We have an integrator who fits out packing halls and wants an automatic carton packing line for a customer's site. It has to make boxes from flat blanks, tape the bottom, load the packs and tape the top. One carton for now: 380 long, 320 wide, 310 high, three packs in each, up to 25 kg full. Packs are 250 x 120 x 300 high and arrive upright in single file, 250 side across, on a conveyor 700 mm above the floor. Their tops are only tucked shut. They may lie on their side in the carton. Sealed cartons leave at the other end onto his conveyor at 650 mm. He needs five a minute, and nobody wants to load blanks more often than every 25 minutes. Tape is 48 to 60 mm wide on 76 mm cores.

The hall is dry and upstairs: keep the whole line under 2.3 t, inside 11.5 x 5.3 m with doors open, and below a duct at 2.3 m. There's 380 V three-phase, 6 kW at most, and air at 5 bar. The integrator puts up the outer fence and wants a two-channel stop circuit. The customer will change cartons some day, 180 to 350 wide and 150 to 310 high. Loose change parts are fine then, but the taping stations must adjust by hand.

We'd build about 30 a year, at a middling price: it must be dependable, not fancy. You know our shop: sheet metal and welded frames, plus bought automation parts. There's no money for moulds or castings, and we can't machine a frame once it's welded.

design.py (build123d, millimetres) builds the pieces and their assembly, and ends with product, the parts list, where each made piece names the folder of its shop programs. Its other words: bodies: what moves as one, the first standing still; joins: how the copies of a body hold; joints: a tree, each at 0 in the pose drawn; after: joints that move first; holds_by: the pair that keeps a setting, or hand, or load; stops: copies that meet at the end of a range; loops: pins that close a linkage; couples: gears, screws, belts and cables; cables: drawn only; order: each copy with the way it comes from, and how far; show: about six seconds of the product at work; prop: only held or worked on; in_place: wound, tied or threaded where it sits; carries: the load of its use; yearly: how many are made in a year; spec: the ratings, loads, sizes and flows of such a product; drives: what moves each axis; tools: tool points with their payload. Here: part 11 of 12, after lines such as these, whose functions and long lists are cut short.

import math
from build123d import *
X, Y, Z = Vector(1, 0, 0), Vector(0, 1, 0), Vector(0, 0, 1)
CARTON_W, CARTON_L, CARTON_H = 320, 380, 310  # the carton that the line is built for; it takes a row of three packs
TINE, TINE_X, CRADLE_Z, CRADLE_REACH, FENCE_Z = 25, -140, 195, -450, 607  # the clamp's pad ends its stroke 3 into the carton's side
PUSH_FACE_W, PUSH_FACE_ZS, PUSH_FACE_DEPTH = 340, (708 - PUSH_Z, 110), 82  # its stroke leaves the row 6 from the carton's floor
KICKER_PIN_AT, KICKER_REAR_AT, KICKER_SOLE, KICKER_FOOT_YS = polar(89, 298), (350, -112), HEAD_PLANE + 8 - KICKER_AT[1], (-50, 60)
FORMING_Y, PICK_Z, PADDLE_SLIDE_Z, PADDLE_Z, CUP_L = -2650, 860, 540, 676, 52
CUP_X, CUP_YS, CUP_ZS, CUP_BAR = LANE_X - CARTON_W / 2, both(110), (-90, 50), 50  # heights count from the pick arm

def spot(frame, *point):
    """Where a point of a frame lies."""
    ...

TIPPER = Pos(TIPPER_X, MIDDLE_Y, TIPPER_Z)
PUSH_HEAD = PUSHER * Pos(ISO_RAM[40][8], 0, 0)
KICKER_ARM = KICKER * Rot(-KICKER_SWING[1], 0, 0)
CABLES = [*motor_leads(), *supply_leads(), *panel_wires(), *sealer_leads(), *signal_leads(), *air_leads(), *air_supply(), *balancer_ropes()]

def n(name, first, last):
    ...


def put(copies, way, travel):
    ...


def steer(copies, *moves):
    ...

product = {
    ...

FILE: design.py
    "tools": [
        {"on": "Cradle plate-1", "at": list(spot(TIPPER, TINE_X - CARTON_H / 2, 0, CRADLE_Z + 2)), "payload_kg": 25},
        {"on": "Pusher face-1", "at": list(spot(PUSH_HEAD, PUSH_FACE_DEPTH - 4, 0, 0)), "payload_kg": 0},  # it slides the row of 25 kg, and carries none of it
        {"on": "Kicker foot-1", "at": list(spot(KICKER_ARM, 0, KICKER_FOOT_YS[1], KICKER_SOLE)), "payload_kg": 0.5},
        {"on": "Cup plate-1", "at": [CUP_X, FORMING_Y, PICK_Z], "payload_kg": 1},
    ],
    # Supply: 380 V three-phase, 16 A, through the packer's main switch. Its two breakers feed the drives and, over the terminals, the erector's cabinet
    #   and the sealer's switch box (cables 5 x 2.5). Earth: the terminals to each cabinet's back and door; the motors' fourth cores.
    # 380 V drive rail, 10 A, behind two contactors in series: inverters 1, 2 (1.5 A) to the product belts' motors, 3 to 5 to the roller motors, the erector's
    #   6 and 7 and the switch box's two starters to the side belts' motors (0.6 A each, cables 4 x 1). 220 V: servo drive (15 A peak) to the collator's servo,
    #   with a second cable for its encoder.
    # 24 V rail, 10 A, from a power supply in each cabinet: PLCs, network switches, touch panel, fans (in their cabinets), valve islands, ejector, the stepper
    #   drive (5.6 A; the magazine's to the erector's PLC).
    # Control: every actuator's reed switches go to its valve island's inputs, as do the ejector's valve and vacuum switch; a bus joins islands and drives to their PLC.
    # Stop circuit: stop buttons (pendant, first belt, erector cabinet, magazine, sealer) and door switches in two channels to the safety relays, which open the contactors, take the drives' torque off and dump the air;
    #   a cable carries it on to the erector and to the sealer, and another joins the two PLCs' switches.
    # Air: an air set with a dump valve in each cabinet and on the sealer, set to 5 bar, at which the cylinders' drives are rated. Blocking valves hold the
    #   tipper and the folder lift when it is dumped.
    "cables": CABLES,
    "order": [
        {"group": "packer frame", "steps": [
            {"put": ["Corner post-1"]}, put("Long floor rail-1", X, 15), put("Corner post-3", X, 15), put("Short rail-1", Y, 15), put("Corner post-2", Y, 15),
            put("Long floor rail-2", X, 15), put("Corner post-4", X, 15), put("Short rail-2", X, 95), put(n("Short rail", 3, 6), Z, 95),
            put(n("Middle post", 1, 2), Z, 15), put(n("Long top rail", 1, 2), Z, 95), put(n("Short rail", 7, 8), Z, 95), put(n("Post cap", 1, 4), Z, 15),
            put(n("Post foot plate", 1, 4), -Z, 15), put(n("Tipper stand", 1, 2), Z, 15), put("Tipper cylinder lug-1", Z, 15), put(n("Pusher post", 1, 2), Z, 15),
            put("Pusher beam-1", Z, 15), put("Pusher guide plate-1", X, 15), put(n("Portal post", 1, 2), Z, 15), put("Portal beam-1", Z, 15), put("Square bar-1", X, 65),
            put("Funnel sill-1", X, 75), put("Flap shelf-1", X, 40), put("Lifter bracket-1", X, 15), put(n("Rivet nut M6", 1, 8), Z, 30),
            put([*n("Rivet nut M6", 109, 110), *n("Rivet nut M6", 112, 116)], Z, 30), put("Rivet nut M6-111", Z, 30), put(n("Rivet nut M6", 159, 160), Z, 30),
            put([*n("Rivet nut M5", 149, 157), "Rivet nut M5-160"], -Z, 25), put(n("Rivet nut M5", 158, 159), -Z, 25), put(n("Rivet nut M5", 197, 208), X, 25),
            put(n("Rivet nut M5", 209, 220), -X, 25), put(n("Rivet nut M5", 221, 226), -Y, 25), put(n("Rivet nut M5", 227, 232), Y, 25),
            put(n("Rivet nut M8", 1, 2), -Z, 30), put(n("Rivet nut M5", 141, 142), Y, 25)]},
        {"group": "packer foot 1", "steps": [
            {"put": ["Levelling foot-1"]}, put("Lock nut-1", Z, 70)]},
        {"group": "packer foot 2", "steps": [
            {"put": ["Levelling foot-2"]}, put("Lock nut-2", Z, 70)]},
        {"group": "packer foot 3", "steps": [
            {"put": ["Levelling foot-3"]}, put("Lock nut-3", Z, 70)]},
        {"group": "packer foot 4", "steps": [
            {"put": ["Levelling foot-4"]}, put("Lock nut-4", Z, 70)]},
        {"group": "collator stand 1", "steps": [
            {"put": ["Stand leg-1"]}, put("Collator leg rung-1", X, 15), put("Stand leg-2", X, 15), put("Collator leg rung-2", -Y, 55),
            put(["Stand shoe-1", "Stand shoe-3"], -Z, 15), put(["Stand shoe-2", "Stand shoe-4"], Z, 15)]},
        {"group": "collator stand 2", "steps": [
            {"put": ["Stand leg-3"]}, put("Collator leg rung-3", X, 15), put("Stand leg-4", X, 15), put("Collator leg rung-4", -Y, 55),
            put(["Stand shoe-5", "Stand shoe-7"], -Z, 15), put(["Stand shoe-6", "Stand shoe-8"], Z, 15)]},
        {"group": "collator bed", "steps": [
            {"put": ["Collator deck-1"]}, put("Collator channel-1", -Z, 15), put("Collator channel-2", -Z, 15), put("Tapped lug-5", X, 15), put("Tapped lug-6", -X, 15),
            put(n("Rivet nut M6", 33, 34), -X, 30), put(n("Rivet nut M6", 35, 36), X, 30), put(n("Rivet nut M6", 45, 46), X, 30), put(n("Rivet nut M6", 47, 48), -X, 30),
            put(n("Rivet nut M6", 49, 56), -Z, 30), put(n("Rivet nut M5", 1, 8), Z, 25), put(n("Rivet nut M5", 9, 12), Z, 25)]},
        {"group": "left head cheek 3", "steps": [
            {"put": ["Flange unit-3", "Flange unit ring-3"]}, put("Bearing cheek-3", X, 15), put(n("Cap screw M10x25", 5, 6), -X, 55)]},
        {"group": "motor cheek 3", "steps": [
            {"put": ["Drive cheek-3"]}, put(n("Motor bar", 5, 6), X, 15), put("Motor plate-3", X, 15)]},
        {"group": "drive cheek 3", "steps": [
            {"put": ["Flange unit-6", "Flange unit ring-6"]}, put("@motor cheek 3", -X, 15), put(n("Cap screw M10x25", 11, 12), X, 55)]},
        {"group": "head 3", "steps": [
            {"put": ["Head shaft-1"]}, put(n("Parallel key", 1, 2), Y, 20), put(n("Collator sprocket", 1, 2), X, 105), put(n("Set screw M6x8", 1, 2), Z, 60),
            put("@left head cheek 3", -X, 65), put("@drive cheek 3", X, 90), put("Set screw M6x8-9", -Z, 25), put("Set screw M6x8-10", Z, 25)]},
        {"group": "tail cheek 5", "steps": [
            {"put": ["Flange unit-11", "Flange unit ring-11"]}, put("Collator tail cheek-1", -X, 15), put(n("Cap screw M10x25", 21, 22), X, 55)]},
        {"group": "tail cheek 6", "steps": [
            {"put": ["Flange unit-12", "Flange unit ring-12"]}, put("Collator tail cheek-2", X, 15), put(n("Cap screw M10x25", 23, 24), -X, 55)]},
        {"group": "tail 3", "steps": [
            {"put": ["Tail shaft-1"]}, put(n("Parallel key", 3, 4), -Y, 20), put("Collator sprocket-3", X, 105), put("Collator sprocket-4", -X, 105),
            put(n("Set screw M6x8", 3, 4), Z, 60), put("@tail cheek 5", X, 65), put("@tail cheek 6", -X, 65), put("Set screw M6x8-15", (0, 0.866, -0.5), 25),
            put("Set screw M6x8-16", (0, -0.866, 0.5), 25)]},
        {"group": "conveyor 3", "steps": [
            {"put": ["@collator bed"]}, put(n("Wear strip", 1, 6), Z, 30), put(n("Button screw M5x12", 1, 18), -Z, 30), put("@head 3", Y, 170), put("@tail 3", Z, 115),
            put(n("Button screw M6x20", 33, 34), -X, 40), put(n("Button screw M6x20", 35, 36), X, 40), put(n("Button screw M6x20", 45, 46), X, 40),
            put(n("Button screw M6x20", 47, 48), -X, 40), {"put": n("Collator chain", 1, 2), "in_place": "wound"}, put(n("Nut M6", 5, 6), Y, 15),
            put(n("Hexagon screw M6x35", 5, 6), Y, 45), put(["Servo motor-1", "Servo motor shaft-1"], -X, 60), put(n("Thick washer", 9, 12), X, 15),
            put(n("Button screw M8x20", 9, 12), X, 40), put("Motor sprocket-3", X, 35), put("Set screw M6x8-19", Z, 35), put("Parallel key-7", Y, 20),
            put("Shaft sprocket-3", X, 40), put("Set screw M6x8-22", Z, 30), {"put": ["Head chain-3"], "in_place": "wound"}, put(n("Guard pillar", 5, 6), X, 25),
            put("Collator chain guard-1", X, 85), put(n("Button screw M6x12", 5, 6), X, 30), put("Collator dead plate-1", Z, 20),
            put(n("Button screw M5x12", 21, 22), Z, 30)]},
        {"group": "funnel plate 1", "steps": [
            {"put": ["Funnel stem-1"]}, put("Funnel plate-1", X, 15)]},
        {"group": "funnel plate 2", "steps": [
            {"put": ["Funnel stem-2"]}, put("Funnel plate-2", X, 15)]},
        {"group": "flap lifter", "steps": [
            {"put": ["Funnel stem-3"]}, put("Lifter finger-1", X, 15)]},
        {"group": "cradle", "steps": [
            {"put": ["Tipper shaft-1"]}, put("Tipper arm-1", -Y, 85), put(n("Tipper arm", 2, 3), Y, 85), put("Tipper crank-1", -Y, 90), put("Tine-1", -Y, 35),
            put(n("Tine", 2, 3), Y, 35), put("Cradle bar-1", -Y, 40), put(n("Cradle bar", 2, 3), Y, 40), put("Cradle plate-1", Z, 35), put("Tipper fence-1", Z, 15)]},
        {"group": "tipper", "steps": [
            {"put": ["@cradle"]}, put(n("Tube plug 25", 1, 3), -X, 30), put(["Clamp cylinder-1", "Clamp cylinder rod-1"], Z, 115),
            put(n("Button screw M6x20", 67, 70), -Z, 45), put("Clamp pad-1", -Z, 40), put(["Flange unit-13", "Flange unit ring-13"], -Y, 50),
            put(["Flange unit-14", "Flange unit ring-14"], Y, 50), put("Set screw M6x8-30", -Z, 25), put("Set screw M6x8-31", Z, 25)]},
        {"group": "inner stand 1", "steps": [
            {"put": ["Stand leg-5"]}, put("Conveyor rung-5", X, 15), put("Stand leg-6", X, 15), put("Conveyor rung-6", -Y, 55),
            put(["Stand shoe-17", "Stand shoe-19"], -Z, 15), put(["Stand shoe-18", "Stand shoe-20"], Z, 15)]},
        {"group": "inner stand 2", "steps": [
            {"put": ["Stand leg-7"]}, put("Conveyor rung-7", X, 15), put("Stand leg-8", X, 15), put("Conveyor rung-8", -Y, 55),
            put(["Stand shoe-21", "Stand shoe-23"], -Z, 15), put(["Stand shoe-22", "Stand shoe-24"], Z, 15)]},
        {"group": "comb", "steps": [
            {"put": ["Comb strip-1"]}, put("Half channel-1", -X, 70), put("Half channel-2", -X, 70), put(n("Rivet nut M6", 147, 148), -Z, 30),
            put(n("Rivet nut M6", 151, 154), -Z, 30)]},
        {"group": "right channel 3", "steps": [
            {"put": ["Packer channel-1"]}, put("Packer axle strip-1", -X, 70), put("Packer chain skirt-1", -X, 15), put("Drive box-3", -Z, 15),
            put(n("Rivet nut M6", 145, 146), X, 30), put(n("Rivet nut M6", 149, 150), -Z, 30), put(n("Rivet nut M5", 29, 32), X, 25),
            put(n("Rivet nut M6", 155, 158), -Z, 30), put(n("Rivet nut M5", 25, 28), -X, 25)]},
        {"group": "roller motor 3", "steps": [
            {"put": ["Gear motor-5", "Gear motor shaft-5"]}, put("Motor sprocket-6", X, 40), put("Set screw M6x8-34", Z, 35)]},
        {"group": "carton stop 1", "steps": [
            {"put": ["Stop hanger-1"]}, put(["Stop cylinder-1", "Stop cylinder plate-1"], -Y, 65), put(n("Button screw M6x16", 91, 92), -Z, 35),
            put("Stop blade-1", Z, 15), put(n("Button screw M6x12", 7, 8), Z, 90)]},
        {"group": "carton stop 2", "steps": [
            {"put": ["Stop hanger-2"]}, put(["Stop cylinder-2", "Stop cylinder plate-2"], -Y, 65), put(n("Button screw M6x16", 93, 94), -Z, 35),
            put("Stop blade-2", Z, 15), put(n("Button screw M6x12", 9, 10), Z, 90)]},
        {"group": "section 3", "steps": [
            {"put": ["@right channel 3"]}, steer(["Roller axle-21", "Packer roller-1"], [-6.2, 0, 0], [0, 0, 70]),
            steer(["Roller axle-22", "Packer roller-2"], [-6.2, 0, 0], [0, 0, 70]), steer(["Roller axle-23", "Packer roller-3"], [-6.2, 0, 0], [0, 0, 70]),
            steer(["Roller axle-24", "Packer roller-4"], [-6.2, 0, 0], [0, 0, 70]), steer(["Roller axle-25", "Packer roller-5"], [-6.2, 0, 0], [0, 0, 70]),
            steer(["Roller axle-26", "Packer roller-6"], [-6.2, 0, 0], [0, 0, 70]), steer(["Roller axle-27", "Packer roller-7"], [-6.2, 0, 0], [0, 0, 70]),
            steer(["Roller axle-28", "Packer roller-8"], [-6.2, 0, 0], [0, 0, 70]), steer(["Roller axle-29", "Packer roller-9"], [-6.2, 0, 0], [0, 0, 70]),
            steer(["Roller axle-30", "Packer roller-10"], [-6.2, 0, 0], [0, 0, 70]), steer(["Roller axle-31", "Packer roller-11"], [-6.2, 0, 0], [0, 0, 70]),
            steer(["Roller axle-32", "Packer roller-12"], [-6.2, 0, 0], [0, 0, 70]), steer(["Roller axle-33", "Packer roller-13"], [-6.2, 0, 0], [0, 0, 70]),
            steer(["Roller axle-34", "Packer roller-14"], [-6.2, 0, 0], [0, 0, 70]), steer(["Roller axle-35", "Packer roller-15"], [-6.2, 0, 0], [0, 0, 70]),
            steer(["Roller axle-36", "Packer roller-16"], [-6.2, 0, 0], [0, 0, 70]), put("@comb", -X, 70), {"put": n("Roller loop", 17, 30), "in_place": "wound"},
            put("@roller motor 3", -X, 65), put(n("Button screw M8x16", 9, 12), X, 100), {"put": ["Roller drive chain-3"], "in_place": "wound"},
            put("Packer chain cover-1", Z, 70), put(n("Button screw M5x12", 57, 60), -X, 25), put("Drive box lid-3", X, 85), put(n("Rivet nut M5", 17, 18), X, 25),
            put("Oiling cover-3", X, 15), put(n("Button screw M5x12", 49, 50), X, 25), put(n("Button screw M6x16", 89, 90), X, 35), put("@carton stop 1", -Z, 130),
            put("@carton stop 2", -Z, 130), put(n("Button screw M6x16", 95, 98), -Z, 85), put(n("Eye post", 2, 3), X, 15), put(n("Button screw M5x16", 13, 16), X, 35),
            put(n("Photo eye", 2, 3), -X, 55), put(n("Photo eye nut", 2, 3), X, 50)]},
        {"group": "conveyor foot 1", "steps": [
            {"put": ["Levelling foot-13"]}, put("Lock nut-21", Z, 75)]},
        {"group": "conveyor foot 2", "steps": [
            {"put": ["Levelling foot-14"]}, put("Lock nut-22", Z, 75)]},
        {"group": "left channel 1", "steps": [
            {"put": ["Roller channel-1"]}, put("Axle strip-1", X, 70), put([*n("Rivet nut M6", 119, 120), *n("Rivet nut M6", 123, 124)], -Z, 30)]},
        {"group": "conveyor foot 3", "steps": [
            {"put": ["Levelling foot-15"]}, put("Lock nut-23", Z, 75)]},
        {"group": "conveyor foot 4", "steps": [
            {"put": ["Levelling foot-16"]}, put("Lock nut-24", Z, 75)]},
        {"group": "stand 2", "steps": [
            {"put": ["Roller cable tray-1"]}, put(["Conveyor leg-2", "Conveyor leg-4"], -X, 15), put(n("Conveyor rung", 1, 2), X, 15),
            put(["Conveyor leg-1", "Conveyor leg-3"], X, 15), put(n("Leg foot plate", 1, 4), -Z, 15), put(n("Rivet nut M6", 85, 86), X, 30),
            put(n("Rivet nut M6", 87, 88), -X, 30), put("@conveyor foot 1", -Z, 60), put("@conveyor foot 2", -Z, 60), put("Leg gusset-1", X, 50),
            put("Leg gusset-2", -X, 50), put(n("Button screw M6x16", 37, 38), X, 35), put(n("Button screw M6x16", 39, 40), -X, 35), put(n("Rivet nut M6", 89, 90), X, 30),
            put(n("Rivet nut M6", 91, 92), -X, 30), put("@conveyor foot 3", -Z, 60), put("@conveyor foot 4", -Z, 60), put("Leg gusset-3", X, 50),
            put("Leg gusset-4", -X, 50), put(n("Button screw M6x16", 41, 42), X, 35), put(n("Button screw M6x16", 43, 44), -X, 35)]},
        {"group": "right channel 1", "steps": [
            {"put": ["Drive channel-1"]}, put("Axle strip-3", -X, 70), put("Chain skirt-1", -X, 15), put("Chain case end-1", -Y, 15), put("Drive box-1", -Z, 15),
            put([*n("Rivet nut M6", 117, 118), *n("Rivet nut M6", 121, 122)], -Z, 30), put(n("Rivet nut M6", 141, 142), X, 30), put(n("Rivet nut M5", 19, 21), -X, 25),
            put("Link plate-1", Y, 45), put(n("Button screw M6x12", 11, 12), X, 25)]},
        {"group": "roller motor 1", "steps": [
            {"put": ["Gear motor-3", "Gear motor shaft-3"]}, put("Motor sprocket-4", X, 40), put("Set screw M6x8-32", Z, 35)]},
        {"group": "section 1", "steps": [
            {"put": ["@stand 2"]}, put("@right channel 1", Z, 15), steer(["Roller axle-1", "Blue roller-1"], [-6.2, 0, 0], [0, 0, 70]),
            steer(["Roller axle-2", "Blue roller-2"], [-6.2, 0, 0], [0, 0, 70]), steer(["Roller axle-3", "Blue roller-3"], [-6.2, 0, 0], [0, 0, 70]),
            steer(["Roller axle-4", "Blue roller-4"], [-6.2, 0, 0], [0, 0, 70]), steer(["Roller axle-5", "Blue roller-5"], [-6.2, 0, 0], [0, 0, 70]),
            steer(["Roller axle-6", "Blue roller-6"], [-6.2, 0, 0], [0, 0, 70]), steer(["Roller axle-7", "Blue roller-7"], [-6.2, 0, 0], [0, 0, 70]),
            steer(["Roller axle-8", "Blue roller-8"], [-6.2, 0, 0], [0, 0, 70]), steer(["Roller axle-9", "Blue roller-9"], [-6.2, 0, 0], [0, 0, 70]),
            steer(["Roller axle-10", "Blue roller-10"], [-6.2, 0, 0], [0, 0, 70]), put("@left channel 1", -X, 70), put(n("Button screw M6x16", 61, 68), -Z, 100),
            {"put": n("Roller loop", 1, 8), "in_place": "wound"}, put("@roller motor 1", -X, 65), put(n("Button screw M8x16", 1, 4), X, 100),
            {"put": ["Roller drive chain-1"], "in_place": "wound"}, put("Chain cover-1", Z, 70), put(n("Button screw M5x12", 51, 53), -X, 25),
            put("Drive box lid-1", X, 85), put(n("Rivet nut M5", 13, 14), X, 25), put("Oiling cover-1", X, 15), put(n("Button screw M5x12", 45, 46), X, 25),
            put(n("Button screw M6x16", 85, 86), X, 35)]},
        {"group": "conveyor foot 5", "steps": [
            {"put": ["Levelling foot-17"]}, put("Lock nut-25", Z, 75)]},
        {"group": "conveyor foot 6", "steps": [
            {"put": ["Levelling foot-18"]}, put("Lock nut-26", Z, 75)]},
        {"group": "left channel 2", "steps": [
            {"put": ["Roller channel-2"]}, put("Axle strip-2", X, 70), put([*n("Rivet nut M6", 127, 128), *n("Rivet nut M6", 131, 132)], -Z, 30)]},
        {"group": "conveyor foot 7", "steps": [
            {"put": ["Levelling foot-19"]}, put("Lock nut-27", Z, 75)]},
        {"group": "conveyor foot 8", "steps": [
            {"put": ["Levelling foot-20"]}, put("Lock nut-28", Z, 75)]},
        {"group": "stand 4", "steps": [
            {"put": ["Roller cable tray-2"]}, put(["Conveyor leg-6", "Conveyor leg-8"], -X, 15), put(n("Conveyor rung", 3, 4), X, 15),
            put(["Conveyor leg-5", "Conveyor leg-7"], X, 15), put(n("Leg foot plate", 5, 8), -Z, 15), put(n("Rivet nut M6", 93, 94), X, 30),
            put(n("Rivet nut M6", 95, 96), -X, 30), put("@conveyor foot 5", -Z, 60), put("@conveyor foot 6", -Z, 60), put("Leg gusset-5", X, 50),
            put("Leg gusset-6", -X, 50), put(n("Button screw M6x16", 45, 46), X, 35), put(n("Button screw M6x16", 47, 48), -X, 35), put(n("Rivet nut M6", 97, 98), X, 30),
            put(n("Rivet nut M6", 99, 100), -X, 30), put("@conveyor foot 7", -Z, 60), put("@conveyor foot 8", -Z, 60), put("Leg gusset-7", X, 50),
            put("Leg gusset-8", -X, 50), put(n("Button screw M6x16", 49, 50), X, 35), put(n("Button screw M6x16", 51, 52), -X, 35)]},
        {"group": "right channel 2", "steps": [
            {"put": ["Drive channel-2"]}, put("Axle strip-4", -X, 70), put("Chain skirt-2", -X, 15), put("Chain case end-2", Y, 15), put("Drive box-2", -Z, 15),
            put([*n("Rivet nut M6", 125, 126), *n("Rivet nut M6", 129, 130)], -Z, 30), put(n("Rivet nut M6", 143, 144), X, 30), put(n("Rivet nut M5", 22, 24), -X, 25),
            put("Link plate-3", -Y, 45), put(n("Button screw M6x12", 21, 22), X, 25)]},
        {"group": "roller motor 2", "steps": [
            {"put": ["Gear motor-4", "Gear motor shaft-4"]}, put("Motor sprocket-5", X, 40), put("Set screw M6x8-33", Z, 35)]},
        {"group": "section 2", "steps": [
            {"put": ["@stand 4"]}, put("@right channel 2", Z, 15), steer(["Roller axle-11", "Blue roller-11"], [-6.2, 0, 0], [0, 0, 70]),
            steer(["Roller axle-12", "Blue roller-12"], [-6.2, 0, 0], [0, 0, 70]), steer(["Roller axle-13", "Blue roller-13"], [-6.2, 0, 0], [0, 0, 70]),
            steer(["Roller axle-14", "Blue roller-14"], [-6.2, 0, 0], [0, 0, 70]), steer(["Roller axle-15", "Blue roller-15"], [-6.2, 0, 0], [0, 0, 70]),
            steer(["Roller axle-16", "Blue roller-16"], [-6.2, 0, 0], [0, 0, 70]), steer(["Roller axle-17", "Blue roller-17"], [-6.2, 0, 0], [0, 0, 70]),
            steer(["Roller axle-18", "Blue roller-18"], [-6.2, 0, 0], [0, 0, 70]), steer(["Roller axle-19", "Blue roller-19"], [-6.2, 0, 0], [0, 0, 70]),
            steer(["Roller axle-20", "Blue roller-20"], [-6.2, 0, 0], [0, 0, 70]), put("@left channel 2", -X, 70), put(n("Button screw M6x16", 69, 76), -Z, 100),
            {"put": n("Roller loop", 9, 16), "in_place": "wound"}, put("@roller motor 2", -X, 65), put(n("Button screw M8x16", 5, 8), X, 100),
            {"put": ["Roller drive chain-2"], "in_place": "wound"}, put("Chain cover-2", Z, 70), put(n("Button screw M5x12", 54, 56), -X, 25),
            put("Drive box lid-2", X, 85), put(n("Rivet nut M5", 15, 16), X, 25), put("Oiling cover-2", X, 15), put(n("Button screw M5x12", 47, 48), X, 25),
            put(n("Button screw M6x16", 87, 88), X, 35)]},
        {"group": "shell 1", "steps": [
            {"put": ["Packer cabinet floor-1"]}, put("Packer cabinet side-1", Z, 15), put("Packer cabinet hinge side-1", Z, 15), put("Packer cabinet back-1", -Y, 20),
            put(n("Packer cabinet rail", 1, 2), Y, 35), put("Earth stud-1", Y, 15), put("Packer cabinet roof-1", Z, 15), put(n("Rivet nut M5", 33, 36), X, 25),
            put(n("Rivet nut M5", 37, 40), -X, 25), put(n("Rivet nut M5", 125, 130), Y, 25)]},
        {"group": "cabinet 1", "steps": [
            {"put": ["@shell 1"]}, put("Cable gland-1", Z, 55), put("Grommet-1", Z, 25), put("Round fan-1", X, 50), put("Round grille-1", -X, 20),
            put(n("Button screw M5x16", 17, 20), X, 35), put(n("Button screw M5x16", 21, 24), -X, 35), put("Packer entry plate-1", Z, 15),
            put(n("Button screw M5x16", 33, 36), Z, 70)]},
        {"group": "chassis 1", "steps": [
            {"put": ["Chassis-1"]}, put(n("Rivet nut M5", 97, 102), Y, 25), put(n("Rivet nut M5", 107, 108), Y, 25), put(n("DIN rail", 1, 3), Y, 15),
            put("Network switch-1", -X, 70), put("Servo drive-1", -X, 110), put("Terminals-2", -X, 110), put("Contactor-2", X, 130), put("Inverter-5", X, 150),
            put("Terminals-1", X, 150), put("Contactor-1", X, 130), put(n("Safety relay", 1, 2), X, 115), put("Inverter-4", X, 150), put("IO module-2", X, 130),
            put("Power supply-1", X, 150), put("Inverter-3", X, 150), put("IO module-1", X, 130), put("Breaker-2", X, 130), put("Inverter-2", X, 150),
            put("Breaker-1", X, 130), put("PLC-1", X, 180), put("Main switch-1", X, 110), put("Inverter-1", X, 110),
            put(["End bracket-1", "End bracket-3", "End bracket-5"], X, 35), put(["End bracket-2", "End bracket-4", "End bracket-6"], -X, 35),
            put(n("Cap screw M5x25", 3, 8), Y, 40), put("Valve island-1", Y, 15), put(n("Button screw M5x20", 9, 10), Y, 90), put("Air set-2", Y, 15),
            put(n("Button screw M6x12", 43, 44), -Y, 45)]},
        {"group": "pendant", "steps": [
            {"put": ["Pendant base-1", "Pendant arm-1", "Pendant housing-1"]}, put("Touch panel-1", -X, 55), put(n("Button screw M5x16", 115, 118), -X, 35),
            put(n("Stop button", 1, 2), -X, 65)]},
        {"group": "door leaf 1", "steps": [
            {"put": ["Packer cabinet door-1"]}, put("Earth stud-3", -Y, 35), put(n("Rivet nut M5", 113, 118), Y, 25)]},
        {"group": "cabinet door 1", "steps": [
            {"put": ["@door leaf 1"]}, put(["Cabinet lock-1", "Cabinet lock tongue-1"], -Y, 40), put(n("Button screw M5x12", 85, 86), Y, 30),
            put(["Hinge leaf-8", "Hinge flap-8"], Y, 15), put(["Hinge leaf-9", "Hinge flap-9"], Y, 15), put(["Hinge leaf-10", "Hinge flap-10"], Y, 15),
            put(n("Button screw M5x16", 119, 124), Y, 40), put("Switch handle-1", Y, 40), put("Ring nut-1", -Y, 40)]},
        {"group": "door 1", "steps": [
            {"put": ["Guard door-1"]}, put(n("Rivet nut M5", 161, 166), X, 25), put("Window pane-1", -X, 35), put(n("Button screw M5x12", 95, 100), X, 30),
            put(n("Nut M5", 13, 18), -X, 20), put("Switch tag-2", -X, 35), put("Bow handle-2", X, 15), put(n("Button screw M6x12", 51, 52), -X, 45),
            put(["Hinge leaf-14", "Hinge flap-14"], X, 15), put(["Hinge leaf-15", "Hinge flap-15"], X, 15), put(["Hinge leaf-16", "Hinge flap-16"], X, 15),
            put(n("Button screw M5x16", 151, 156), X, 40)]},
        {"group": "door 2", "steps": [
            {"put": ["Guard door-2"]}, put(n("Rivet nut M5", 167, 172), X, 25), put("Window pane-2", -X, 35), put(n("Button screw M5x12", 101, 106), X, 30),
            put(n("Nut M5", 19, 24), -X, 20), put("Switch tag-3", -X, 35), put("Bow handle-3", X, 15), put(n("Button screw M6x12", 53, 54), -X, 45),
            put(["Hinge leaf-17", "Hinge flap-17"], X, 15), put(["Hinge leaf-18", "Hinge flap-18"], X, 15), put(["Hinge leaf-19", "Hinge flap-19"], X, 15),
            put(n("Button screw M5x16", 157, 162), X, 40)]},
        {"group": "door 3", "steps": [
            {"put": ["Guard door-3"]}, put(n("Rivet nut M5", 173, 178), -X, 25), put("Window pane-3", X, 35), put(n("Button screw M5x12", 107, 112), -X, 30),
            put(n("Nut M5", 25, 30), X, 20), put("Switch tag-4", X, 35), put("Bow handle-4", -X, 20), put(n("Button screw M6x12", 55, 56), X, 45),
            put(["Hinge leaf-20", "Hinge flap-20"], -X, 20), put(["Hinge leaf-21", "Hinge flap-21"], -X, 20), put(["Hinge leaf-22", "Hinge flap-22"], -X, 20),
            put(n("Button screw M5x16", 163, 168), -X, 40)]},
        {"group": "door 4", "steps": [
            {"put": ["Guard door-4"]}, put(n("Rivet nut M5", 179, 184), -X, 25), put("Window pane-4", X, 35), put(n("Button screw M5x12", 113, 118), -X, 30),
            put(n("Nut M5", 31, 36), X, 20), put("Switch tag-5", X, 35), put("Bow handle-5", -X, 20), put(n("Button screw M6x12", 57, 58), X, 45),
            put(["Hinge leaf-23", "Hinge flap-23"], -X, 20), put(["Hinge leaf-24", "Hinge flap-24"], -X, 20), put(["Hinge leaf-25", "Hinge flap-25"], -X, 20),
            put(n("Button screw M5x16", 169, 174), -X, 40)]},
        {"group": "door 5", "steps": [
            {"put": ["Guard door-5"]}, put(n("Rivet nut M5", 185, 190), -Y, 25), put("Window pane-5", Y, 35), put(n("Button screw M5x12", 119, 124), -Y, 30),
            put(n("Nut M5", 37, 42), Y, 20), put("Switch tag-6", Y, 35), put("Bow handle-6", -Y, 20), put(n("Button screw M6x12", 59, 60), Y, 45),
            put(["Hinge leaf-26", "Hinge flap-26"], -Y, 20), put(["Hinge leaf-27", "Hinge flap-27"], -Y, 20), put(["Hinge leaf-28", "Hinge flap-28"], -Y, 20),
            put(n("Button screw M5x16", 175, 180), -Y, 40)]},
        {"group": "door 6", "steps": [
            {"put": ["Guard door-6"]}, put(n("Rivet nut M5", 191, 196), Y, 25), put("Window pane-6", -Y, 35), put(n("Button screw M5x12", 125, 130), Y, 30),
            put(n("Nut M5", 43, 48), -Y, 20), put("Switch tag-7", -Y, 35), put("Bow handle-7", Y, 15), put(n("Button screw M6x12", 61, 62), -Y, 45),
            put(["Hinge leaf-29", "Hinge flap-29"], Y, 15), put(["Hinge leaf-30", "Hinge flap-30"], Y, 15), put(["Hinge leaf-31", "Hinge flap-31"], Y, 15),
            put(n("Button screw M5x16", 181, 186), Y, 40)]},
        {"group": "belt stand 2", "steps": [
            {"put": ["Foot bar-3"]}, put(n("Belt leg", 5, 6), Z, 15), put("Belt rung-3", -Y, 55), put(n("Stand shoe", 13, 14), Z, 15), put("Tie lug-3", -Y, 40),
            put("Tie rod-2", Y, 50), put("Tie lug-4", Y, 50), put("Foot bar-4", -Z, 15), put(n("Belt leg", 7, 8), Z, 15), put("Belt rung-4", Y, 55),
            put(n("Stand shoe", 15, 16), Z, 15), put("Belt cable tray-2", Z, 15)]},
        {"group": "belt foot 5", "steps": [
            {"put": ["Levelling foot-9"]}, put("Lock nut-9", Z, 90)]},
        {"group": "belt foot 6", "steps": [
            {"put": ["Levelling foot-10"]}, put("Lock nut-10", Z, 90)]},
        {"group": "belt foot 7", "steps": [
            {"put": ["Levelling foot-11"]}, put("Lock nut-11", Z, 90)]},
        {"group": "belt foot 8", "steps": [
            {"put": ["Levelling foot-12"]}, put("Lock nut-12", Z, 90)]},
        {"group": "belt bed 2", "steps": [
            {"put": ["Belt bed-2"]}, put("Right belt channel-2", -Z, 15), put("Left belt channel-2", -Z, 15), put("Tapped lug-3", X, 15), put("Tapped lug-4", -X, 15),
            put(n("Rivet nut M6", 17, 24), -Z, 30), put(n("Rivet nut M6", 29, 30), -X, 30), put(n("Rivet nut M6", 31, 32), X, 30), put(n("Rivet nut M6", 41, 42), X, 30),
            put(n("Rivet nut M6", 43, 44), -X, 30), put(n("Rivet nut M6", 69, 74), X, 30), put(n("Rivet nut M6", 75, 80), -X, 30)]},
        {"group": "head drum 2", "steps": [
            {"put": ["Head shaft-3"]}, put("Drum end-3", -X, 75), put("Drum tube-2", X, 15), put("Drum end-4", X, 85)]},
        {"group": "left head cheek 2", "steps": [
            {"put": ["Flange unit-2", "Flange unit ring-2"]}, put("Bearing cheek-2", X, 15), put(n("Cap screw M10x25", 3, 4), -X, 55)]},
        {"group": "motor cheek 2", "steps": [
            {"put": ["Drive cheek-2"]}, put(n("Motor bar", 3, 4), X, 15), put("Motor plate-2", X, 15)]},
        {"group": "drive cheek 2", "steps": [
            {"put": ["Flange unit-5", "Flange unit ring-5"]}, put("@motor cheek 2", -X, 15), put(n("Cap screw M10x25", 9, 10), X, 55)]},
        {"group": "head 2", "steps": [
            {"put": ["@head drum 2"]}, put("@left head cheek 2", -X, 65), put("@drive cheek 2", X, 90), put("Set screw M6x8-7", -Z, 25), put("Set screw M6x8-8", Z, 25)]},
        {"group": "tail drum 2", "steps": [
            {"put": ["Tail shaft-3"]}, put("Drum end-7", X, 75), put("Drum tube-4", -X, 15), put("Drum end-8", -X, 75)]},
        {"group": "tail cheek 3", "steps": [
            {"put": ["Flange unit-9", "Flange unit ring-9"]}, put("Bearing cheek-6", -X, 15), put(n("Cap screw M10x25", 17, 18), X, 55)]},
        {"group": "tail cheek 4", "steps": [
            {"put": ["Flange unit-10", "Flange unit ring-10"]}, put("Bearing cheek-7", X, 15), put(n("Cap screw M10x25", 19, 20), -X, 55)]},
        {"group": "tail 2", "steps": [
            {"put": ["@tail drum 2"]}, put("@tail cheek 3", X, 65), put("@tail cheek 4", -X, 65), put("Set screw M6x8-13", -Z, 25), put("Set screw M6x8-14", Z, 25)]},
        {"group": "guide 3", "steps": [
            {"put": ["Guide rod-7"]}, put("Guide rail-3", -X, 15), put(n("Guide rod", 8, 9), X, 15), put(n("Button screw M6x16", 31, 33), -X, 35)]},
        {"group": "guide 4", "steps": [
            {"put": ["Guide rod-10"]}, put("Guide rail-4", X, 20), put(n("Guide rod", 11, 12), -X, 20), put(n("Button screw M6x16", 34, 36), X, 35)]},
        {"group": "conveyor 2", "steps": [
            {"put": ["@belt stand 2"]}, put("@belt foot 5", -Z, 110), put("@belt foot 6", -Z, 110), put("@belt foot 7", -Z, 110), put("@belt foot 8", -Z, 110),
            put(n("Lock nut", 17, 20), Z, 70), put(["Tube plug 40-5", "Tube plug 40-7"], -X, 30), put(["Tube plug 40-6", "Tube plug 40-8"], X, 30),
            put("@belt bed 2", Z, 15), put(n("Button screw M6x20", 17, 24), -Z, 35), put("@head 2", -Z, 130), put("@tail 2", Z, 100),
            put(n("Button screw M6x20", 29, 30), -X, 40), put(n("Button screw M6x20", 31, 32), X, 40), put(n("Button screw M6x20", 41, 42), X, 40),
            put("Button screw M6x20-43", -X, 45), put("Button screw M6x20-44", -X, 40), {"put": ["Product belt-2"], "in_place": "wound"}, put(n("Nut M6", 3, 4), Y, 15),
            put(n("Hexagon screw M6x35", 3, 4), Y, 45), put(["Gear motor-2", "Gear motor shaft-2"], -X, 60), put(n("Thick washer", 5, 8), X, 15),
            put(n("Button screw M8x20", 5, 8), X, 40), put("Motor sprocket-2", X, 35), put("Set screw M6x8-18", Z, 35), put("Parallel key-6", Y, 20),
            put("Shaft sprocket-2", X, 40), put("Set screw M6x8-21", Z, 30), {"put": ["Head chain-2"], "in_place": "wound"}, put(n("Guard pillar", 3, 4), X, 25),
            put("Belt chain guard-2", X, 85), put(n("Button screw M6x12", 3, 4), X, 30), put("Belt dead plate-1", Z, 20), put(n("Button screw M5x12", 19, 20), Z, 30),
            put(n("Guide bracket", 7, 9), X, 15), put(n("Guide bracket", 10, 12), -X, 15), put(n("Button screw M6x16", 13, 18), X, 85),
            put(n("Button screw M6x16", 19, 24), -X, 85), put("@guide 3", -X, 110), put("@guide 4", X, 110), put(n("Star knob", 7, 12), Z, 40)]},
        {"group": "belt stand 1", "steps": [
            {"put": ["Foot bar-1"]}, put(n("Belt leg", 1, 2), Z, 15), put("Belt rung-1", -Y, 55), put(n("Stand shoe", 9, 10), Z, 15), put("Tie lug-1", -Y, 40),
            put("Tie rod-1", Y, 50), put("Tie lug-2", Y, 50), put("Foot bar-2", -Z, 15), put(n("Belt leg", 3, 4), Z, 15), put("Belt rung-2", Y, 55),
            put(n("Stand shoe", 11, 12), Z, 15), put("Belt cable tray-1", Z, 15)]},
        {"group": "belt foot 1", "steps": [
            {"put": ["Levelling foot-5"]}, put("Lock nut-5", Z, 90)]},
        {"group": "belt foot 2", "steps": [
            {"put": ["Levelling foot-6"]}, put("Lock nut-6", Z, 90)]},
        {"group": "belt foot 3", "steps": [
            {"put": ["Levelling foot-7"]}, put("Lock nut-7", Z, 90)]},
        {"group": "belt foot 4", "steps": [
            {"put": ["Levelling foot-8"]}, put("Lock nut-8", Z, 90)]},
        {"group": "belt bed 1", "steps": [
            {"put": ["Belt bed-1"]}, put("Right belt channel-1", -Z, 15), put("Left belt channel-1", -Z, 15), put("Tapped lug-1", X, 15), put("Tapped lug-2", -X, 15),
            put(n("Rivet nut M6", 9, 16), -Z, 30), put(n("Rivet nut M6", 25, 26), -X, 30), put(n("Rivet nut M6", 27, 28), X, 30), put(n("Rivet nut M6", 37, 38), X, 30),
            put(n("Rivet nut M6", 39, 40), -X, 30), put(n("Rivet nut M6", 57, 62), X, 30), put(n("Rivet nut M6", 63, 68), -X, 30), put(n("Rivet nut M6", 81, 82), X, 30),
            put(n("Rivet nut M6", 83, 84), -X, 30), put(n("Rivet nut M5", 139, 140), -X, 25)]},
        {"group": "head drum 1", "steps": [
            {"put": ["Head shaft-2"]}, put("Drum end-1", -X, 75), put("Drum tube-1", X, 15), put("Drum end-2", X, 85)]},
        {"group": "left head cheek 1", "steps": [
            {"put": ["Flange unit-1", "Flange unit ring-1"]}, put("Bearing cheek-1", X, 15), put(n("Cap screw M10x25", 1, 2), -X, 55)]},
        {"group": "motor cheek 1", "steps": [
            {"put": ["Drive cheek-1"]}, put(n("Motor bar", 1, 2), X, 15), put("Motor plate-1", X, 15)]},
        {"group": "drive cheek 1", "steps": [
            {"put": ["Flange unit-4", "Flange unit ring-4"]}, put("@motor cheek 1", -X, 15), put(n("Cap screw M10x25", 7, 8), X, 55)]},
        {"group": "head 1", "steps": [
            {"put": ["@head drum 1"]}, put("@left head cheek 1", -X, 65), put("@drive cheek 1", X, 90), put("Set screw M6x8-5", -Z, 25), put("Set screw M6x8-6", Z, 25)]},
        {"group": "tail drum 1", "steps": [
            {"put": ["Tail shaft-2"]}, put("Drum end-5", X, 75), put("Drum tube-3", -X, 15), put("Drum end-6", -X, 75)]},
        {"group": "tail cheek 1", "steps": [
            {"put": ["Flange unit-7", "Flange unit ring-7"]}, put("Bearing cheek-4", -X, 15), put(n("Cap screw M10x25", 13, 14), X, 55)]},
        {"group": "tail cheek 2", "steps": [
            {"put": ["Flange unit-8", "Flange unit ring-8"]}, put("Bearing cheek-5", X, 15), put(n("Cap screw M10x25", 15, 16), -X, 55)]},
        {"group": "tail 1", "steps": [
            {"put": ["@tail drum 1"]}, put("@tail cheek 1", X, 65), put("@tail cheek 2", -X, 65), put("Set screw M6x8-11", -Z, 25), put("Set screw M6x8-12", Z, 25)]},
        {"group": "guide 1", "steps": [
            {"put": ["Guide rod-1"]}, put("Guide rail-1", -X, 15), put(n("Guide rod", 2, 3), X, 15), put(n("Button screw M6x16", 25, 27), -X, 35)]},
        {"group": "guide 2", "steps": [
            {"put": ["Guide rod-4"]}, put("Guide rail-2", X, 20), put(n("Guide rod", 5, 6), -X, 20), put(n("Button screw M6x16", 28, 30), X, 35)]},
        {"group": "gauge bar", "steps": [
            {"put": ["Gauge block-3"]}, put("Gauge bar-1", -Y, 15), put("Gauge block-4", Y, 15), put(n("Cap screw M6x55", 5, 8), Y, 70)]},
        {"group": "conveyor 1", "steps": [
            {"put": ["@belt stand 1"]}, put("@belt foot 1", -Z, 110), put("@belt foot 2", -Z, 110), put("@belt foot 3", -Z, 110), put("@belt foot 4", -Z, 110),
            put(n("Lock nut", 13, 16), Z, 70), put(["Tube plug 40-1", "Tube plug 40-3"], -X, 30), put(["Tube plug 40-2", "Tube plug 40-4"], X, 30),
            put("@belt bed 1", Z, 15), put(n("Button screw M6x20", 9, 16), -Z, 35), put("@head 1", -Z, 130), put("@tail 1", Z, 100),
            put(n("Button screw M6x20", 25, 26), -X, 40), put(n("Button screw M6x20", 27, 28), X, 40), put(n("Button screw M6x20", 37, 38), X, 45),
            put(n("Button screw M6x20", 39, 40), -X, 40), {"put": ["Product belt-1"], "in_place": "wound"}, put(n("Nut M6", 1, 2), Y, 15),
            put(n("Hexagon screw M6x35", 1, 2), Y, 45), put(["Gear motor-1", "Gear motor shaft-1"], -X, 60), put(n("Thick washer", 1, 4), X, 15),
            put(n("Button screw M8x20", 1, 4), X, 40), put("Motor sprocket-1", X, 35), put("Set screw M6x8-17", Z, 35), put("Parallel key-5", Y, 20),
            put("Shaft sprocket-1", X, 40), put("Set screw M6x8-20", Z, 30), {"put": ["Head chain-1"], "in_place": "wound"}, put(n("Guard pillar", 1, 2), X, 25),
            put("Belt chain guard-1", X, 85), put(n("Button screw M6x12", 1, 2), X, 30), put(n("Guide bracket", 1, 3), X, 15), put(n("Guide bracket", 4, 6), -X, 15),
            put(n("Button screw M6x16", 1, 6), X, 85), put(n("Button screw M6x16", 7, 12), -X, 85), put("@guide 1", -X, 110), put("@guide 2", X, 110),
            put(n("Star knob", 1, 6), Z, 40), put("Gauge block-1", X, 15), put("Gauge block-2", -X, 15), put(n("Cap screw M6x55", 1, 2), X, 70),
            put(n("Cap screw M6x55", 3, 4), -X, 70), put("Gauge post-1", Z, 85), put("@gauge bar", Z, 120), put("Gauge post-2", Z, 565), put("Set screw M6x8-23", X, 25),
            put("Set screw M6x8-24", -X, 25), put(n("Set screw M6x8", 25, 26), Y, 25), put(n("Star knob", 13, 14), Z, 40), put("Stop box-2", -X, 15),
            put(n("Button screw M5x16", 145, 146), -X, 30)]},
        {"group": "table foot 1", "steps": [
            {"put": ["Levelling foot-21"]}, put("Lock nut-29", Z, 75)]},
        {"group": "table foot 2", "steps": [
            {"put": ["Levelling foot-22"]}, put("Lock nut-30", Z, 75)]},
        {"group": "table stand 1", "steps": [
            {"put": ["Table leg-1"]}, put("Table rung-1", -X, 15), put("Table leg-2", -X, 15), put("Table rung-2", -Y, 65), put(n("Leg foot plate", 9, 10), -Z, 15),
            put(n("Rivet nut M6", 101, 102), X, 30), put(n("Rivet nut M6", 103, 104), -X, 30), put("@table foot 1", -Z, 60), put("@table foot 2", -Z, 60),
            put("Leg gusset-9", X, 50), put("Leg gusset-10", -X, 50), put(n("Button screw M6x16", 53, 54), X, 35), put(n("Button screw M6x16", 55, 56), -X, 35)]},
        {"group": "left table channel", "steps": [
            {"put": ["Table channel-1"]}, put("Table axle strip-1", X, 50), put([*n("Rivet nut M6", 135, 136), *n("Rivet nut M6", 139, 140)], -Z, 30)]},
        {"group": "table foot 3", "steps": [
            {"put": ["Levelling foot-23"]}, put("Lock nut-31", Z, 75)]},
        {"group": "table foot 4", "steps": [
            {"put": ["Levelling foot-24"]}, put("Lock nut-32", Z, 75)]},
        {"group": "table stand 2", "steps": [
            {"put": ["Table leg-3"]}, put("Table rung-3", -X, 15), put("Table leg-4", -X, 15), put("Table rung-4", -Y, 65), put(n("Leg foot plate", 11, 12), -Z, 15),
            put(n("Rivet nut M6", 105, 106), X, 30), put(n("Rivet nut M6", 107, 108), -X, 30), put("@table foot 3", -Z, 60), put("@table foot 4", -Z, 60),
            put("Leg gusset-11", X, 50), put("Leg gusset-12", -X, 50), put(n("Button screw M6x16", 57, 58), X, 35), put(n("Button screw M6x16", 59, 60), -X, 35)]},
        {"group": "right table channel", "steps": [
            {"put": ["Table channel-2"]}, put("Table axle strip-2", -X, 50), put([*n("Rivet nut M6", 133, 134), *n("Rivet nut M6", 137, 138)], -Z, 30)]},
        {"group": "table", "steps": [
            {"put": ["@table stand 1"]}, put("@left table channel", Z, 15), put("@table stand 2", -Z, 15), put(n("Table roller", 1, 18), X, 50),
            put("@right table channel", X, 50), put(n("Button screw M6x16", 77, 84), -Z, 100)]},
        {"group": "arm frame 3", "steps": [
            {"put": ["Sealer arm plate-1"]}, put("Sealer belt backing-1", Z, 15), put(n("Arm hanger", 5, 6), -Z, 15), put(n("Motor seat web", 5, 6), -Z, 15),
            put("Motor seat-3", -Z, 15), put([*n("Steady pillar", 5, 6), *n("Cover post", 1, 2)], Z, 15), put("Take-up lug-3", -Z, 15)]},
        {"group": "idler 3", "steps": [
            {"put": ["Idler pulley-3"]}, put(["Ball bearing-5", "Ball bearing ring-5"], -Z, 25), put(["Ball bearing-6", "Ball bearing ring-6"], Z, 25),
            put("Idler axle-3", -Z, 100), put("Thick washer-15", Z, 15), put("Button screw M8x16-31", Z, 35)]},
        {"group": "steady 3", "steps": [
            {"put": ["Steady plate-3"]}, put(["Ball bearing-11", "Ball bearing ring-11"], -Z, 25)]},
        {"group": "arm 3", "steps": [
            {"put": ["@arm frame 3"]}, put(n("Guide bush", 5, 6), X, 40), put(["Flange unit-17", "Flange unit ring-17"], -X, 90),
            put(n("Cap screw M10x25", 33, 34), -Z, 55), put("Pulley shaft-3", Z, 125), put("Set screw M6x8-37", X, 25), put("Parallel key-10", Y, 20),
            put("Coupling-3", -Z, 50), put(["Gear motor-8", "Gear motor shaft-8"], -Z, 60), put(n("Button screw M8x16", 21, 24), Z, 35), put("Set screw M6x8-43", -X, 35),
            put("Set screw M6x8-44", -X, 25), put("Parallel key-14", Y, 20), put("Drive pulley-3", Z, 110), put("Set screw M6x8-49", -X, 45), put("@idler 3", Z, 15),
            steer("Eye bolt-3", [20, 0, 0], [0, 0, -40]), put("Cap screw M8x35-5", -Z, 35), {"put": ["Sealer belt-1"], "in_place": "wound"}, put("Nut M8-11", -Y, 35),
            put("@steady 3", Z, 30), put(n("Button screw M8x20", 45, 46), Z, 35), put("Sealer arm cover-1", Z, 130), put(n("Button screw M5x12", 67, 69), X, 30),
            put(n("Button screw M8x16", 33, 34), Z, 30)]},
        {"group": "arm frame 4", "steps": [
            {"put": ["Sealer arm plate-2"]}, put("Sealer belt backing-2", Z, 15), put(n("Arm hanger", 7, 8), -Z, 15), put(n("Motor seat web", 7, 8), -Z, 15),
            put("Motor seat-4", -Z, 15), put([*n("Steady pillar", 7, 8), *n("Cover post", 3, 4)], Z, 15), put("Take-up lug-4", -Z, 15)]},
        {"group": "idler 4", "steps": [
            {"put": ["Idler pulley-4"]}, put(["Ball bearing-7", "Ball bearing ring-7"], -Z, 25), put(["Ball bearing-8", "Ball bearing ring-8"], Z, 25),
            put("Idler axle-4", -Z, 100), put("Thick washer-16", Z, 15), put("Button screw M8x16-32", Z, 35)]},
        {"group": "steady 4", "steps": [
            {"put": ["Steady plate-4"]}, put(["Ball bearing-12", "Ball bearing ring-12"], -Z, 25)]},
        {"group": "left arm cover", "steps": [
            {"put": ["Sealer arm cover-2"]}, put("Eye tab-2", Z, 15)]},
        {"group": "arm 4", "steps": [
            {"put": ["@arm frame 4"]}, put(n("Guide bush", 7, 8), X, 40), put(["Flange unit-18", "Flange unit ring-18"], X, 90),
            put(n("Cap screw M10x25", 35, 36), -Z, 55), put("Pulley shaft-4", Z, 125), put("Set screw M6x8-38", -X, 25), put("Parallel key-11", -Y, 20),
            put("Coupling-4", -Z, 50), put(["Gear motor-9", "Gear motor shaft-9"], -Z, 60), put(n("Button screw M8x16", 25, 28), Z, 35), put("Set screw M6x8-45", X, 35),
            put("Set screw M6x8-46", X, 25), put("Parallel key-15", -Y, 20), put("Drive pulley-4", Z, 110), put("Set screw M6x8-50", X, 45), put("@idler 4", Z, 15),
            steer("Eye bolt-4", [20, 0, 0], [0, 0, -40]), put("Cap screw M8x35-6", -Z, 35), {"put": ["Sealer belt-2"], "in_place": "wound"}, put("Nut M8-12", -Y, 35),
            put("@steady 4", Z, 30), put(n("Button screw M8x20", 47, 48), Z, 35), put("@left arm cover", Z, 130), put(n("Button screw M5x12", 70, 72), -X, 30),
            put(n("Button screw M8x16", 35, 36), Z, 30), put("Photo eye-4", X, 55), put("Photo eye nut-4", -X, 50)]},

        {"group": "sealer belts", "steps": [
            {"put": ["Sealer width screw-1", *n("Width nut", 5, 6)]}, put("@arm 3", X, 80), put(["Sealer width screw-2", *n("Width nut", 7, 8)], -X, 265),
            put("@arm 4", -X, 80), put(n("Button screw M5x16", 49, 52), -X, 35), put(n("Button screw M5x16", 53, 56), X, 35), put(n("Guide shaft", 5, 6), X, 640),
            put(n("Parallel key", 18, 19), Y, 25), put(n("Shaft sprocket", 6, 7), -X, 100), put(n("Set screw M6x8", 53, 54), -Z, 30),
            {"put": ["Sealer width chain-1"], "in_place": "wound"}]},
        {"group": "left sealer side", "steps": [
            {"put": ["Left sealer side-1"]}, put("Sealer axle strip-1", X, 45), put("Column-1", -X, 15), put("Column floor-1", Z, 85)]},
        {"group": "left sealer wall", "steps": [
            {"put": ["@left sealer side"]}, put("Switch box-1", -X, 15), put("Air set-1", -X, 15), put("Kicker valve-1", -X, 15),
            put(n("Button screw M6x12", 27, 32), X, 60)]},
        {"group": "sealer seat frame", "steps": [
            {"put": ["Sealer bed tie-1"]}, put("Sealer seat rail-1", Z, 15), put("Sealer bed tie-2", -Z, 15), put("Sealer seat rail-2", Z, 15),
            put(n("Rivet nut M6", 165, 168), -Z, 30)]},
        {"group": "sealer seat", "steps": [
            {"put": ["@sealer seat frame"]}, put(["Tape head-2", "Tape roll-2"], -Z, 190), put(n("Peel shim", 5, 8), Z, 110),
            put(n("Button screw M6x16", 103, 104), X, 35), put(n("Button screw M6x16", 105, 106), -X, 35)]},
        {"group": "right sealer side", "steps": [
            {"put": ["Right sealer side-1"]}, put("Sealer axle strip-2", -X, 45), put("Column-2", X, 15), put("Column floor-2", Z, 85)]},
        {"group": "inner leg 1", "steps": [
            {"put": ["Inner leg-1"]}, put("Leg foot plate-15", -Z, 15), put("Rivet nut M8-19", -X, 30), put("Rivet nut M8-20", -Y, 30)]},
        {"group": "sealer foot 1", "steps": [
            {"put": ["Levelling foot-27"]}, put("Lock nut-35", Z, 75)]},
        {"group": "sealer leg 1", "steps": [
            {"put": ["@inner leg 1"]}, put("@sealer foot 1", -Z, 60), put("Angle leg-1", -X, 125), put("Button screw M8x16-45", -X, 35),
            put("Button screw M8x16-46", -Y, 35)]},
        {"group": "near end tie", "steps": [
            {"put": ["End tie-1"]}, put(n("Rivet nut M8", 27, 30), -Y, 30)]},
        {"group": "inner leg 2", "steps": [
            {"put": ["Inner leg-2"]}, put("Leg foot plate-16", -Z, 15), put("Rivet nut M8-21", -Y, 30), put("Rivet nut M8-22", X, 30)]},
        {"group": "sealer foot 2", "steps": [
            {"put": ["Levelling foot-28"]}, put("Lock nut-36", Z, 75)]},
        {"group": "sealer leg 2", "steps": [
            {"put": ["@inner leg 2"]}, put("@sealer foot 2", -Z, 60), put("Angle leg-2", X, 125), put("Button screw M8x16-47", -Y, 35),
            put("Button screw M8x16-48", X, 35)]},
        {"group": "sealer end 1", "steps": [
            {"put": ["@sealer leg 1"]}, put("@near end tie", X, 80), put("@sealer leg 2", X, 80), put(n("Button screw M8x16", 53, 56), -Y, 35)]},
        {"group": "inner leg 3", "steps": [
            {"put": ["Inner leg-3"]}, put("Leg foot plate-17", -Z, 15), put("Rivet nut M8-23", Y, 30), put("Rivet nut M8-24", -X, 30)]},
        {"group": "sealer foot 3", "steps": [
            {"put": ["Levelling foot-29"]}, put("Lock nut-37", Z, 75)]},
        {"group": "sealer leg 3", "steps": [
            {"put": ["@inner leg 3"]}, put("@sealer foot 3", -Z, 60), put("Angle leg-3", -X, 125), put("Button screw M8x16-49", Y, 35),
            put("Button screw M8x16-50", -X, 35)]},
        {"group": "end tie 2 with its nuts", "steps": [
            {"put": ["End tie-2"]}, put(n("Rivet nut M8", 31, 34), Y, 30)]},
        {"group": "inner leg 4", "steps": [
            {"put": ["Inner leg-4"]}, put("Leg foot plate-18", -Z, 15), put("Rivet nut M8-25", X, 30), put("Rivet nut M8-26", Y, 30)]},
        {"group": "sealer foot 4", "steps": [
            {"put": ["Levelling foot-30"]}, put("Lock nut-38", Z, 75)]},
        {"group": "sealer leg 4", "steps": [
            {"put": ["@inner leg 4"]}, put("@sealer foot 4", -Z, 60), put("Angle leg-4", X, 125), put("Button screw M8x16-51", X, 35),
            put("Button screw M8x16-52", Y, 35)]},
        {"group": "sealer end 2", "steps": [
            {"put": ["@sealer leg 3"]}, put("@end tie 2 with its nuts", X, 80), put("@sealer leg 4", X, 80), put(n("Button screw M8x16", 57, 60), Y, 35)]},
        {"group": "screen 1", "steps": [
            {"put": ["Screen post-1"]}, put("Screen rail-1", Y, 15), put("Screen post-2", Y, 15), put("Screen rail-2", Z, 55), put(n("Rivet nut M5", 49, 50), -X, 25),
            put(n("Rivet nut M5", 53, 54), Y, 25), put(n("Rivet nut M5", 57, 62), X, 25)]},
        {"group": "screen 2", "steps": [
            {"put": ["Screen post-3"]}, put("Screen rail-3", Y, 15), put("Screen post-4", Y, 15), put("Screen rail-4", Z, 55), put("Screen mullion-1", X, 55),
            put(n("Rivet nut M5", 51, 52), X, 25), put(n("Rivet nut M5", 55, 56), Y, 25), put(n("Rivet nut M5", 63, 68), -X, 25)]},
        {"group": "lift cup 1", "steps": [
            {"put": ["Bearing cup-1"]}, put(["Ball bearing-13", "Ball bearing ring-13"], Z, 25)]},
        {"group": "lift cup 2", "steps": [
            {"put": ["Bearing cup-2"]}, put(["Ball bearing-14", "Ball bearing ring-14"], Z, 25)]},
        {"group": "lift cup 3", "steps": [
            {"put": ["Bearing cup-3"]}, put(["Ball bearing-15", "Ball bearing ring-15"], -Z, 25)]},
        {"group": "lift cup 4", "steps": [
            {"put": ["Bearing cup-4"]}, put(["Ball bearing-16", "Ball bearing ring-16"], -Z, 25)]},
        {"group": "head frame", "steps": [
            {"put": ["Head side-1"]}, put("Head tie-1", Z, 15), put("Head side-2", -Z, 15), put(n("Head tie", 2, 3), Z, 15), put(n("Lift lug", 1, 2), X, 15),
            put(n("Lift lug", 3, 4), -X, 15), put(n("Head rail", 1, 2), -Z, 15), put(n("Folding rod", 1, 2), -Y, 45), put(n("Beam cheek", 1, 2), Z, 15),
            put("Beam bulkhead-1", Z, 210), put("Beam top-1", (0, 0.2334, 0.9724), 20), put("Kicker lug-1", -Y, 165), put(n("Rivet nut M6", 169, 171), -X, 30),
            put(n("Rivet nut M6", 172, 174), X, 30)]},
        {"group": "kicker frame", "steps": [
            {"put": ["Kicker hub-1"]}, put("Kicker arm-1", -X, 55), put("Kicker foot-1", (0, -0.5701, -0.8216), 20)]},
        {"group": "kicker", "steps": [
            {"put": ["@kicker frame"]}, put("Guide bush-9", -X, 45), put("Guide bush-10", X, 45), put("Kicker pin-1", X, 110),
            put(["Kicker cylinder-1", "Kicker cylinder rod-1"], X, 35), put("Big pivot screw-1", X, 55)]},
        {"group": "hood", "steps": [
            {"put": ["Hood top-1"]}, put("Hood side-1", -X, 15), put("Hood side-2", X, 15)]},
        {"group": "ski", "steps": [
            {"put": ["Ski sole-1"]}, put("Ski keel-1", Z, 15), put("Ski side-1", -X, 15), put("Ski side-2", X, 15)]},
        {"group": "sealer head", "steps": [
            {"put": ["Head side plug-1"]}, put("@head frame", Y, 905), put(["Head side plug-2", "Head side plug-4"], Y, 30), put("Head side plug-3", -Y, 30),
            put("@kicker", -Z, 280), put("Big pivot screw-2", X, 65), put("@hood", -Y, 75), put("Button screw M8x16-69", X, 35), put("Button screw M8x16-70", -X, 35),
            put("@ski", -Z, 80), put(n("Button screw M6x16", 117, 119), -X, 35), put(n("Button screw M6x16", 120, 122), X, 35),
            put(["Tape head-3", "Tape roll-3"], Z, 165), put(n("Peel shim", 9, 12), Z, 110), put(n("Button screw M6x16", 123, 124), -X, 35),
            put(n("Button screw M6x16", 125, 126), X, 35), put(n("Guide bush", 11, 14), Z, 40), put(["Lift screw-1", "Lead nut-1"], -Z, 655),
            put(["Lift screw-2", "Lead nut-2"], -Z, 655), put(n("Button screw M5x16", 77, 80), -Z, 35),
            # A sleeve through each cup's back presses the inner ring to its shoulder, with the screw's other end on the anvil
            put("@lift cup 3", Z, 125), put("@lift cup 4", Z, 125), put("@lift cup 1", -Z, 25), put("@lift cup 2", -Z, 25)]},
        {"group": "sealer", "steps": [
            {"put": ["@sealer belts"]}, put("@left sealer wall", -X, 45), put(n("Sealer roller", 1, 21), X, 45), put(n("Short roller", 1, 7), X, 45),
            steer("@sealer seat", [25, 0, 0], [0, 0, -627.98]), put(n("Short roller", 8, 14), X, 25), put("@right sealer side", X, 45),
            put(["Button screw M8x16-41", "Button screw M8x16-43"], -X, 35), put(["Button screw M8x16-42", "Button screw M8x16-44"], X, 35),
            put(n("Button screw M6x16", 111, 114), -Z, 35), put(["Flange unit-23", "Flange unit ring-23"], -X, 80), put(["Flange unit-24", "Flange unit ring-24"], X, 50),
            put(["Flange unit-25", "Flange unit ring-25"], -X, 80), put(["Flange unit-26", "Flange unit ring-26"], X, 50),
            put(["Set screw M6x8-59", "Set screw M6x8-61"], -Y, 25), put(["Set screw M6x8-60", "Set screw M6x8-62"], Y, 25),
            put([*n("Cap screw M10x25", 45, 46), *n("Cap screw M10x25", 49, 50)], -X, 55), put([*n("Cap screw M10x25", 47, 48), *n("Cap screw M10x25", 51, 52)], X, 55),
            steer("Nut M10-9", [45, 0, 0], [0, -30, 0]), put("Nut M10-10", X, 45), steer("Nut M10-11", [-45, 0, 0], [0, -30, 0]), put("Nut M10-12", -X, 45),
            steer("Nut M10-13", [45, 0, 0], [0, -30, 0]), put("Nut M10-14", X, 45), steer("Nut M10-15", [-45, 0, 0], [0, -30, 0]), put("Nut M10-16", -X, 45),
            put("Hand crank-2", -X, 45), put("Set screw M6x8-64", -Z, 25), put("@sealer end 1", -Y, 120), put("@sealer end 2", Y, 120),
            put(n("Button screw M8x16", 61, 64), -X, 35), put(n("Button screw M8x16", 65, 68), X, 35), steer("Nut M8-13", [45, 0, 0], [0, 0, -500]),
            steer("Nut M8-14", [45, 0, 0], [0, 0, -500]), steer("Nut M8-15", [45, 0, 0], [0, -120, 0]), steer("Nut M8-16", [45, 0, 0], [0, -120, 0]),
            steer("Nut M8-17", [-45, 0, 0], [0, 0, -500]), steer("Nut M8-18", [-45, 0, 0], [0, 0, -500]), steer("Nut M8-19", [-45, 0, 0], [0, -120, 0]),
